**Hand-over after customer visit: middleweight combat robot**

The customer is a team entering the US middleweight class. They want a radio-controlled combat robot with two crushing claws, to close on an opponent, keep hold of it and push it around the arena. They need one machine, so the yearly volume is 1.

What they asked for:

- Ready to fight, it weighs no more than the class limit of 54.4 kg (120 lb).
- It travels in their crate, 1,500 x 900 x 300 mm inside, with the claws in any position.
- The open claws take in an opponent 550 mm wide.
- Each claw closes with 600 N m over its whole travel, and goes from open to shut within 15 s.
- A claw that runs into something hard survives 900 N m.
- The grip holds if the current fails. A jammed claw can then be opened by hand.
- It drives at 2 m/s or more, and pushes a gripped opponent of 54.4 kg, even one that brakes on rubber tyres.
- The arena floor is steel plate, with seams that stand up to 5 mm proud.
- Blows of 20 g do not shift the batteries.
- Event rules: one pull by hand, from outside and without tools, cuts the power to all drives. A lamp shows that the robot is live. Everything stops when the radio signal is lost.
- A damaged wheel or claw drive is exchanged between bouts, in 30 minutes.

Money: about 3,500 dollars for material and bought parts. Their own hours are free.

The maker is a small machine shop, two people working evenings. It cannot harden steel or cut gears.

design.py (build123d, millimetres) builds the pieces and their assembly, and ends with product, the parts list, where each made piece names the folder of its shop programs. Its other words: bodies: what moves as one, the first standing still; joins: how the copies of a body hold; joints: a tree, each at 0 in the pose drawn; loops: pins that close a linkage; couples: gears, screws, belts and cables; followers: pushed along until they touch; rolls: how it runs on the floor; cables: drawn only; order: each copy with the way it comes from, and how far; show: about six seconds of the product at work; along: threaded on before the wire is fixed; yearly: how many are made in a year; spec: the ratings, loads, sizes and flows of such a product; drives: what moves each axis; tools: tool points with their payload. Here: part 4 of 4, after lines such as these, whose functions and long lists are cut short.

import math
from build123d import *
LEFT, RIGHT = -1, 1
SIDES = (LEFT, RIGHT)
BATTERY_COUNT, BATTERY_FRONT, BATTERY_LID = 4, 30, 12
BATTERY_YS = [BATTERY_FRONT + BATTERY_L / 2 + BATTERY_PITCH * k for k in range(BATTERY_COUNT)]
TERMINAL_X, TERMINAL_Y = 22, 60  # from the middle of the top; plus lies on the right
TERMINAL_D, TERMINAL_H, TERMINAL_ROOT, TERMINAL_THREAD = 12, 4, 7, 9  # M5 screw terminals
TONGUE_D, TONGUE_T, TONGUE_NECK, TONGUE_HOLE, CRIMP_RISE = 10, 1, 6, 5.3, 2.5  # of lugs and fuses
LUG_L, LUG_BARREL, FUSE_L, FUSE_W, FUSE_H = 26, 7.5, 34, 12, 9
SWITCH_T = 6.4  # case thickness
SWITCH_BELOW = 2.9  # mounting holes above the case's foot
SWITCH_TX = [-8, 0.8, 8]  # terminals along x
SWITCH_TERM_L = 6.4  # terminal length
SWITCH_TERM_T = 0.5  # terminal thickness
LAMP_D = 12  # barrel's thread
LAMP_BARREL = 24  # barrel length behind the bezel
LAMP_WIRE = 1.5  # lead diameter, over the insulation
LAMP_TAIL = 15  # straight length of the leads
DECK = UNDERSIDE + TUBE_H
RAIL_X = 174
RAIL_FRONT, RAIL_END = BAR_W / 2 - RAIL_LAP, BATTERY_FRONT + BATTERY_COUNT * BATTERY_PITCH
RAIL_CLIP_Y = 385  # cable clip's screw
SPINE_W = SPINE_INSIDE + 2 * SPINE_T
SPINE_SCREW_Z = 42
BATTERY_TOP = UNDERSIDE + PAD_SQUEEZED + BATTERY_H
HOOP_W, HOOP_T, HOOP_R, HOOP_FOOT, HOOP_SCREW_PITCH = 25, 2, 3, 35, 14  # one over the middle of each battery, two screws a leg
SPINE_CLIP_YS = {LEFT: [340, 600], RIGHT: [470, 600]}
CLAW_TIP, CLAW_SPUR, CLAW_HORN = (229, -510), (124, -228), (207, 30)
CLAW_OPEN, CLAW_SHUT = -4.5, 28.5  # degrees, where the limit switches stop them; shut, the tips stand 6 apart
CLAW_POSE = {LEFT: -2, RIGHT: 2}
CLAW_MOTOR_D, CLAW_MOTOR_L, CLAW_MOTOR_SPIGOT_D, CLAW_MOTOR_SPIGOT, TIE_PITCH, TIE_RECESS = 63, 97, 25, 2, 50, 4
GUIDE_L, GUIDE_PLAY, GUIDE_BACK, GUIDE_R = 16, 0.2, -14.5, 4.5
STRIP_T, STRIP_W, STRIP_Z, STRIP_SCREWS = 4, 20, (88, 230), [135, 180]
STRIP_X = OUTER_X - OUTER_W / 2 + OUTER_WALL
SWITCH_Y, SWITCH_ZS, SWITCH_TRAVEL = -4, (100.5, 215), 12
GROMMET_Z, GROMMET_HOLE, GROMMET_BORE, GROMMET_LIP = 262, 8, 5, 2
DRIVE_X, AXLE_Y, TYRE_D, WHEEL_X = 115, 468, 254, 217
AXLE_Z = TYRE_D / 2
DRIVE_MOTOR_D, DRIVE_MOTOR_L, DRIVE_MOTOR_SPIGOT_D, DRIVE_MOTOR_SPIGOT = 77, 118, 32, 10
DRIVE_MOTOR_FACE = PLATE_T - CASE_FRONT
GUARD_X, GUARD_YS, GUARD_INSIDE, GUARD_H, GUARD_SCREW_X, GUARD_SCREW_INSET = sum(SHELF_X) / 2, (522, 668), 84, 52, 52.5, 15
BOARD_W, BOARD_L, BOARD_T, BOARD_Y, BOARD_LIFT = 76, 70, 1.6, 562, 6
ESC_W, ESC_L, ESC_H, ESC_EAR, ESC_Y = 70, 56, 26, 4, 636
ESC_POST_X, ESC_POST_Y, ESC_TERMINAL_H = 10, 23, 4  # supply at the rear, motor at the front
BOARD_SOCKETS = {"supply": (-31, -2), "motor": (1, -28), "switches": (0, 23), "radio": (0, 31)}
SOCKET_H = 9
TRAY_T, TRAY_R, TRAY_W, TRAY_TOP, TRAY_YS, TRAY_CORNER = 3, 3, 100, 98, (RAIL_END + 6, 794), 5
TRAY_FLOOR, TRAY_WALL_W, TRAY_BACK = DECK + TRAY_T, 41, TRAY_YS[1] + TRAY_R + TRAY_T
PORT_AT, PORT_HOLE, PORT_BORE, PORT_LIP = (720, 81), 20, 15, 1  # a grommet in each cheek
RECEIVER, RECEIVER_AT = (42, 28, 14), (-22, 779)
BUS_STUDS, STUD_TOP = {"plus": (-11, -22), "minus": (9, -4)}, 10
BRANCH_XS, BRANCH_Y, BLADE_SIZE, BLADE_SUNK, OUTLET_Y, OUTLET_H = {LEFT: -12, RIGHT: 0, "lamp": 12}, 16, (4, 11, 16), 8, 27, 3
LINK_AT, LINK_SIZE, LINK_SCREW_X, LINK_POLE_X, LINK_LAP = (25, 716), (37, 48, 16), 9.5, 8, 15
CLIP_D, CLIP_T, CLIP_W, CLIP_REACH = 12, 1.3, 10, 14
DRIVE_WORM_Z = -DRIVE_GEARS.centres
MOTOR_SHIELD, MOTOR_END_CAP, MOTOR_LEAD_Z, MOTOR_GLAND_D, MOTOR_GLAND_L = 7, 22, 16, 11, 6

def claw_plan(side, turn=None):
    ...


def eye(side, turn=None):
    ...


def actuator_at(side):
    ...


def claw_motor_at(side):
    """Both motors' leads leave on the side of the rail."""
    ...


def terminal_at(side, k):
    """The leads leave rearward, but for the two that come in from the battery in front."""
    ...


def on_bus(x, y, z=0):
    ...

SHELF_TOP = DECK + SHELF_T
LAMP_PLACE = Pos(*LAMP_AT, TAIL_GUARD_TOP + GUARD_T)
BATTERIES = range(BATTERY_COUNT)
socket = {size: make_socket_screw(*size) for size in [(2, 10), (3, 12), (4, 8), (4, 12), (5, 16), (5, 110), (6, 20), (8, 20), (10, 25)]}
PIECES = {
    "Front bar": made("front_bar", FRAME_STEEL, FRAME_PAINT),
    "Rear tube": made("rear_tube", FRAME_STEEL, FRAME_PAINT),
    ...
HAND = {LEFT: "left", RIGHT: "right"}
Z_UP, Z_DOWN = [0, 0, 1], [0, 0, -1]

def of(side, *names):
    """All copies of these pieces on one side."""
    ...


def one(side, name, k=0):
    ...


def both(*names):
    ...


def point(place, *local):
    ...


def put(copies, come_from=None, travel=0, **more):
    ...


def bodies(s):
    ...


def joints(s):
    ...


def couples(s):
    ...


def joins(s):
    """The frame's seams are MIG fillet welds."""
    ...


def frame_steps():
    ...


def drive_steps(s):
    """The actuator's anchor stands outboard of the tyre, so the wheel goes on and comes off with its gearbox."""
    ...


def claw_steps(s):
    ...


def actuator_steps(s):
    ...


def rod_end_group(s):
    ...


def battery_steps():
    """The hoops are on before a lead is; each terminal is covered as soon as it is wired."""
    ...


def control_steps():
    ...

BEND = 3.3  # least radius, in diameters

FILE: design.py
MAIN, HEAVY, MEDIUM, LIGHT, TWIN_CORE, SIGNAL = 8, 5.2, 4.4, 3, 6, 2.4  # silicone wire of 16, 6, 4 and 1.5 mm2, 2 x 1.5 mm2, and flat leads of 0.25 mm2
RED, BLACK = "#b01828 plastic", "black rubber"
PLUS_STUD, MINUS_STUD = (Vector(on_bus(*p, STUD_TOP - 2)) for p in BUS_STUDS.values())
OUTLETS = {branch: Vector(on_bus(x, OUTLET_Y, OUTLET_H)) for branch, x in BRANCH_XS.items()}
POLE_Y, POLE_Z = LINK_AT[1] - LINK_SIZE[1] / 2, TRAY_FLOOR + LINK_SIZE[2] / 2
PORT_LANES = {"plus": (-2.9, -2.2), "minus": (2.9, -2.2), "claw signal": (-3.6, 3.6), "claw": (0, 4.6), "wheel signal": (3.6, 3.6)}
ESC_POST_Z = SHELF_TOP + ESC_H + ESC_TERMINAL_H - 2
CLIP_RISE = CLIP_D / 2 + CLIP_T
SWITCH_LOOP = [(340, 84, 87), (354, 98, 89), (364, 125, 92), (372, 170, 95), (374, 215, 97), (367, 262, 98), (353, 294, 96), (334, 313, 91), (306, 320, 74)]


def lead(d, finish, corners, bend=BEND):
    """A cable through corners (body, point), each of them rounded."""
    bodies_on, points = [c[0] for c in corners], [Vector(c[1]) for c in corners]
    ways = [(b - a).normalized() for a, b in zip(points, points[1:])]
    through = [[bodies_on[0], list(points[0]), list(ways[0])]]
    for body, corner, before, after in zip(bodies_on[1:], points[1:], ways, ways[1:]):
        reach = bend * d * math.tan(math.radians(before.get_angle(after)) / 2)
        through += [[body, list(corner - before * reach), list(before)], [body, list(corner + after * reach), list(after)]]
    return {"d": d, "finish": finish, "through": through + [[bodies_on[-1], list(points[-1]), list(ways[-1])]]}


def on_frame(side, *points):
    return [("frame", (side * x, y, z)) for x, y, z in points]


def on_actuator(side, place, *points):
    return [(f"{HAND[side]} actuator", point(place, *p)) for p in points]


def down_to_board(side, socket, height):
    x, y = BOARD_SOCKETS[socket]
    return on_frame(RIGHT, *[(side * GUARD_X + x, BOARD_Y + y, z) for z in (height, SHELF_TOP + BOARD_LIFT + BOARD_T + SOCKET_H)])


def through_port(side, lane, *xs):
    return on_frame(side, *[(x, PORT_AT[0] + PORT_LANES[lane][0], PORT_AT[1] + PORT_LANES[lane][1]) for x in xs])


def battery_leads():
    flank, top, clip_z, last_clip = SPINE_W / 2 + CLIP_RISE, BATTERY_TOP + TERMINAL_H + CRIMP_RISE, SPINE_SCREW_Z + CLIP_REACH, SPINE_CLIP_YS[RIGHT][-1]
    pole, lane = LINK_AT[0] + LINK_POLE_X, HEAVY / 2 + 0.1

    def tail(side, k, *further):
        return on_frame(RIGHT, *[point(terminal_at(side, k), 0, (FUSE_L if side == RIGHT else LUG_L) + y, TERMINAL_H + CRIMP_RISE) for y in (0, *further)])

    def down_the_flank(side, k, z):
        y = tail(side, k)[0][1][1]
        return tail(side, k, 8) + on_frame(side, (flank + 1, y + 32, top), (flank, y + 36, z), (flank, last_clip + 16, z))

    def to_minus(k, step):
        z = MINUS_STUD.Z + 10 + step
        return down_the_flank(LEFT, k, clip_z + step) + on_frame(RIGHT, (step / 2 - 41, RAIL_END - step, z - 4), (MINUS_STUD.X - 8, POLE_Y, z), (MINUS_STUD.X, MINUS_STUD.Y - 12 + step, z), MINUS_STUD + (0, step / 2 - 1.5, 2))

    def in_series(k):
        start, end = tail(RIGHT, k, 8), tail(LEFT, k + 1, 8)
        return start + on_frame(RIGHT, (0, BATTERY_YS[k + 1] - HOOP_W, top + 4), (-TERMINAL_X, BATTERY_YS[k + 1], top + 4)) + end[::-1]

    return [
        *[lead(HEAVY, BLACK, corners) for corners in (in_series(0), in_series(2), to_minus(0, -lane), to_minus(2, lane))],
        lead(HEAVY, RED, down_the_flank(RIGHT, 1, clip_z) + on_frame(RIGHT, (41, RAIL_END - 6, POLE_Z - lane), (pole, POLE_Y - 20, POLE_Z - lane), (pole, POLE_Y, POLE_Z - lane))),
        lead(HEAVY, RED, tail(RIGHT, BATTERY_COUNT - 1, 22) + on_frame(RIGHT, (pole, POLE_Y - 22, POLE_Z + lane), (pole, POLE_Y, POLE_Z + lane))),
    ]


def tail_leads():
    """The lamp's leads lie slack between block and link, so that the guard lifts off for the fuses."""
    pole, turn, low = LINK_AT[0] - LINK_POLE_X, POLE_Y - 28, TRAY_FLOOR + 1
    leads = [lead(MAIN, RED, on_frame(RIGHT, (pole, POLE_Y, POLE_Z), (pole, turn, POLE_Z), (PLUS_STUD.X - 7, turn, POLE_Z + 6), PLUS_STUD + (0, -3, -1)))]
    for s, finish, end in ((LEFT, BLACK, MINUS_STUD + (2, 2, -1)), (RIGHT, RED, OUTLETS["lamp"] + (3, 0, -1))):
        (x, y, z), gap, rise = point(LAMP_PLACE, s * LAMP_D / 5, 0, -LAMP_BARREL - LAMP_TAIL), 3.2 + s, end.Y + 6 - 6 * s
        leads.append(lead(LAMP_WIRE, finish, on_frame(RIGHT, (x, y, z), (x, y, low), (gap, y + 10, low), (gap, rise, low), (gap, rise, end.Z + 1), end)))
    return leads


def controller_leads(s):
    rear, front, leads = ESC_Y + ESC_POST_Y, ESC_Y - ESC_POST_Y, []
    outside, inner, high = TRAY_W / 2 + 10, GUARD_X - ESC_W / 2 - 3.5, 104

    def to_supply(pole):
        return [(body, (x, y - 2.5 * pole, z)) for body, (x, y, z) in down_to_board(s, "supply", high + 2 * pole)]

    for pole, name, finish, stud in ((-1, "minus", BLACK, MINUS_STUD), (1, "plus", RED, PLUS_STUD)):
        post, y = s * GUARD_X + pole * ESC_POST_X, PORT_AT[0] + PORT_LANES[name][0]
        start = on_frame(RIGHT, stud + (3 * s, 0, 0)) + through_port(s, name, 42 if s == LEFT else 10, outside)
        leads.append(lead(HEAVY, finish, start + on_frame(RIGHT, (post, y, 75 - 6 * pole * s), (post, rear + 24, ESC_POST_Z + 1), (post, rear + 3.5, ESC_POST_Z + 1))))
        gland = DRIVE_X + DRIVE_MOTOR_D / 2 + MOTOR_GLAND_L, AXLE_Y - DRIVE_MOTOR_FACE - MOTOR_LEAD_Z, AXLE_Z + DRIVE_WORM_Z + 2.3 * pole
        leads.append(lead(MEDIUM, BLACK, on_frame(s, gland, (178, *gland[1:]), (178, AXLE_Y, 103 + 2.3 * pole), (164, GUARD_YS[0] - 8, 104 + 2.3 * pole), (164, BOARD_Y - 28, 104 + 2.3 * pole),
                                                  (GUARD_X + pole * ESC_POST_X, front - 22, ESC_POST_Z + 1), (GUARD_X + pole * ESC_POST_X, front - 3.5, ESC_POST_Z + 1))))

    def from_tray(start, lane, height=86):
        return on_frame(RIGHT, start, (start.X, start.Y, height)) + through_port(s, lane, abs(start.X) if s == LEFT else 36, outside)

    def socket(x):
        return Vector(RECEIVER_AT[0] + x, RECEIVER_AT[1] - 9, TRAY_FLOOR + RECEIVER[2])

    minus, (claw_x, wheel_x) = s * GUARD_X - ESC_POST_X, {LEFT: (-8, -16), RIGHT: (-4, 6)}[s]
    return leads + [
        lead(LIGHT, RED, from_tray(OUTLETS[s], "claw", 95) + on_frame(s, (inner + 7, PORT_AT[0], 96), (inner + 7, rear + 14, high + 2)) + to_supply(1)),
        lead(LIGHT, BLACK, on_frame(RIGHT, (minus, rear, ESC_POST_Z + 2), (minus, rear, high - 2)) + to_supply(-1)),
        lead(SIGNAL, BLACK, from_tray(socket(wheel_x), "wheel signal") + on_frame(s, (inner + 14, PORT_AT[0] + 4, 88), (inner + 14, rear + 20, 84), (inner + 14, ESC_Y + ESC_L / 2, 84))),
        lead(SIGNAL, BLACK, from_tray(socket(claw_x), "claw signal") + on_frame(s, (inner, PORT_AT[0] - 4, 87), (inner, BOARD_Y + 32, 86)) + down_to_board(s, "radio", 86)),
    ]

def actuator_leads(s):
    at, clip_x, clip_z = actuator_at(s), RAIL_X - CLIP_REACH, DECK + CLIP_RISE
    gland = [(0, CLAW_MOTOR_D / 2 + MOTOR_GLAND_L + out, MOTOR_LEAD_Z) for out in (0, 22)]
    drop = {LEFT: [(170, 322, 84)], RIGHT: [(178, 322, 78)]}[s]
    motor = on_actuator(s, claw_motor_at(s), *gland) + on_frame(
        s, *drop, (clip_x - 2.4, RAIL_CLIP_Y - 18, clip_z + 0.6), (clip_x - 2.4, RAIL_CLIP_Y + 14, clip_z), (165, AXLE_Y - 20, 76), (165, GUARD_YS[0] - 10, 95)) + down_to_board(s, "motor", 100)
    leads = [lead(TWIN_CORE, BLACK, motor)]
    for end, lane in enumerate((-SIGNAL / 2, SIGNAL / 2)):
        tag_y, side_x = SWITCH_Y - SWITCH_BELOW - SWITCH_TERM_L + 2.2, STRIP_X + STRIP_T + SWITCH_T / 2
        inside = [(side_x, tag_y, SWITCH_ZS[end] + SWITCH_TX[-1] + SWITCH_TERM_T / 2)]
        if not end:
            inside += [(side_x, tag_y, SWITCH_ZS[0] + 25), (GUIDE_BACK - 3, tag_y, SWITCH_ZS[0] + 45)]
        inside += [((GUIDE_BACK - 3, side_x)[end], tag_y, GROMMET_Z - 32), (GUIDE_BACK - 4, lane, GROMMET_Z - 13), (GUIDE_BACK - 4, lane, GROMMET_Z), (STRIP_X - 16, lane, GROMMET_Z)]
        outside = {
            LEFT: [(x, y, z + lane) for x, y, z in SWITCH_LOOP + [(clip_x + 14, 320, 78)]],
            RIGHT: [(222, 135, 48 + lane), (204, 215, 62 + lane), (clip_x + 26, 258, 72 + lane), (clip_x + 24, 342, 72 + lane)],
        }[s]
        rail = [(clip_x + 3.4, RAIL_CLIP_Y - 18, clip_z + lane + 1), (clip_x + 3.4, RAIL_CLIP_Y + 14, clip_z + lane), (171, AXLE_Y - 20, 68 + lane), (166, GUARD_YS[0] - 8, 86 + lane), (166, BOARD_Y + BOARD_SOCKETS["switches"][1], 87 + lane)]
        socket = [(body, (x - 2 * lane * s, y, z)) for body, (x, y, z) in down_to_board(s, "switches", 87 + lane)]
        leads.append(lead(SIGNAL, BLACK, on_actuator(s, at, *inside) + on_frame(s, *outside, *rail) + socket))
    return leads


THRUST, CLAW_TORQUE = 3500, 600  # N in an actuator, N m on a claw
STALL_TORQUE = 900
SHUT = {f"{HAND[s]} claw": CLAW_SHUT - CLAW_POSE[s] for s in SIDES}
OPEN = {f"{HAND[s]} claw": CLAW_OPEN - CLAW_POSE[s] for s in SIDES}

product = {
    "name": "Middleweight combat robot with two crushing claws",
    "yearly": 1,
    "pieces": PIECES,
    "bodies": {"frame": ["Front bar-1"], **bodies(LEFT), **bodies(RIGHT)},
    "joins": [
        ["Spine-1", "Front bar-1", "weld"], ["Spine-1", "Rear tube-1", "weld"], ["Tail tray-1", "Rear tube-1", "weld"], *joins(LEFT), *joins(RIGHT),
        *[[f"{pole} boot-{k + 1}", one(s, "Battery terminal", k), "press"] for s, pole in zip(SIDES, ("Minus", "Plus")) for k in BATTERIES],
        *[[one(s, "Battery terminal", k), f"Battery-{k + 1}", "glue"] for s in SIDES for k in BATTERIES],  # potted in epoxy
        ["Battery pad-1", "Spine-1", "glue"], *[[f"End pad-{k + 1}", f"Battery-{k + 1}", "glue"] for k in BATTERIES],  # contact adhesive
        ["Receiver-1", "Tail tray-1", "glue"],  # on double-sided foam tape
        *[[fuse, "Distribution block-1", "press"] for fuse in both("Claw fuse") + ["Lamp fuse-1"]],  # their blades, in sprung contacts
        ["Link plug-1", "Link socket-1", "press"],  # its sprung contacts hook over each other, and let go at about 60 N
        ["Lamp lens-1", "Lamp bezel-1", "glue"],  # sealed in as the lamp is sold
    ],
    "joints": joints(LEFT) + joints(RIGHT),
    "loops": [{"between": [f"{HAND[s]} rod", f"{HAND[s]} claw"], "type": "ball", "at": list(eye(s)), "axis": Z_UP} for s in SIDES],
    "couples": couples(LEFT) + couples(RIGHT),
    "followers": [{"joint": f"{HAND[s]} {name} switch", "between": [one(s, "Switch lever", end), one(s, "Nut guide")], "toward": -1} for s in SIDES for end, name in enumerate(("open", "shut"))],
    # Claws: 0.34 N m x 32 x 0.6 on a Tr16 x 4 screw of efficiency 0.35 gives 3.5 kN at 10 mm/s; less the friction of guide and pins, that is
    # 600 N m or more on a lever of 200 to 224 mm. Screw and worm lock themselves, and hold the grip without current.
    # Wheels: 0.63 N m x 20 x 0.72 gives 9 N m at 190 rpm, and 28 N m with the controller's limit set to 40 A.
    "drives": [
        *[{"joint": f"{HAND[s]} claw", "by": of(s, "Claw motor", "Claw rotor"), "rated": CLAW_TORQUE, "peak": 670, "speed": 2.7} for s in SIDES],
        *[{"joint": f"{HAND[s]} wheel", "by": of(s, "Drive motor", "Drive rotor"), "rated": 9, "peak": 28, "speed": 1140} for s in SIDES],
    ],
    # Supply: four 12 V 7 Ah batteries, two in series and two such strings side by side, give 24 V, 14 Ah and, for seconds, 100 A. Each battery has a 50 A fuse
    # bolted to its plus terminal, ahead of every lead; the strings run in 6 mm2 to the removable link and the minus stud, and the link in 16 mm2 to the plus stud.
    # The link cuts all power to the drives. The frame is tied to neither pole. The lamp hangs on a 1 A branch of the distribution block.
    # Wheels: each 24 V 250 W motor (13 A, limited to 40 A) hangs on its speed controller by two 4 mm2 leads, and that on the studs by two of 6 mm2.
    # Claws: each 24 V 170 W motor (9 A, limited to 10 A even at a start or stall) hangs on its claw board by a 2 x 1.5 mm2 cable; the board takes 24 V from a 15 A branch
    # of the block, and minus from the speed controller's terminal. Each limit switch has a two-core lead to the board, where it turns that way's leg of the MOSFET bridge off.
    # Radio: the left speed controller gives the receiver 5 V, 0.1 A; a three-core lead runs to each controller and board. Without a signal all motors stop.
    "cables": [*battery_leads(), *tail_leads(), *[cable for s in SIDES for cable in controller_leads(s) + actuator_leads(s)]],
    "tools": [{"on": one(s, "Claw"), "at": point(claw_plan(s), s * CLAW_TIP[0], CLAW_TIP[1], 0), "payload_kg": 0} for s in SIDES],  # they grip and push, and lift nothing
    "rolls": {"along": [0, -1, 0], "wheels": [[f"{HAND[s]} wheel", one(s, "Tyre")] for s in SIDES]},
    "order": [
        *frame_steps(), put("Nose block-1", Z_UP, 20), *claw_steps(LEFT), *claw_steps(RIGHT),
        put(both("Pivot shim") + ["Nose shim-1"], Z_UP, 20), put("Nose cap-1", Z_UP, 20), put(both("Pivot screw") + ["Nose screw-1"], Z_UP, 45),
        *battery_steps(), *[step for s in SIDES for step in (rod_end_group(s), *actuator_steps(s))],
        *drive_steps(LEFT), *drive_steps(RIGHT), *control_steps(), put("Link plug-1", [0, 1, 0], 75),
    ],
    "show": [
        {"move": OPEN, "seconds": 0.6}, {"move": {"roll": 350}, "seconds": 1.2}, {"move": SHUT, "seconds": 2},
        {"move": {"roll": 600}, "seconds": 1}, {"move": {**OPEN, "roll": 0}, "seconds": 1.6},
    ],
    "spec": {
        "grams": 52500,
        "volts": 24,
        "work": [{"drive": f"{HAND[s]} rod", "by": "motor", "out": f"{HAND[s]} claw", "travel": CLAW_SHUT - CLAW_OPEN, "newtons": 1000 * CLAW_TORQUE, "rated": THRUST} for s in SIDES],
        "loads": [{"joint": f"{HAND[s]} claw", "newton_metres": STALL_TORQUE} for s in SIDES],
    },
}
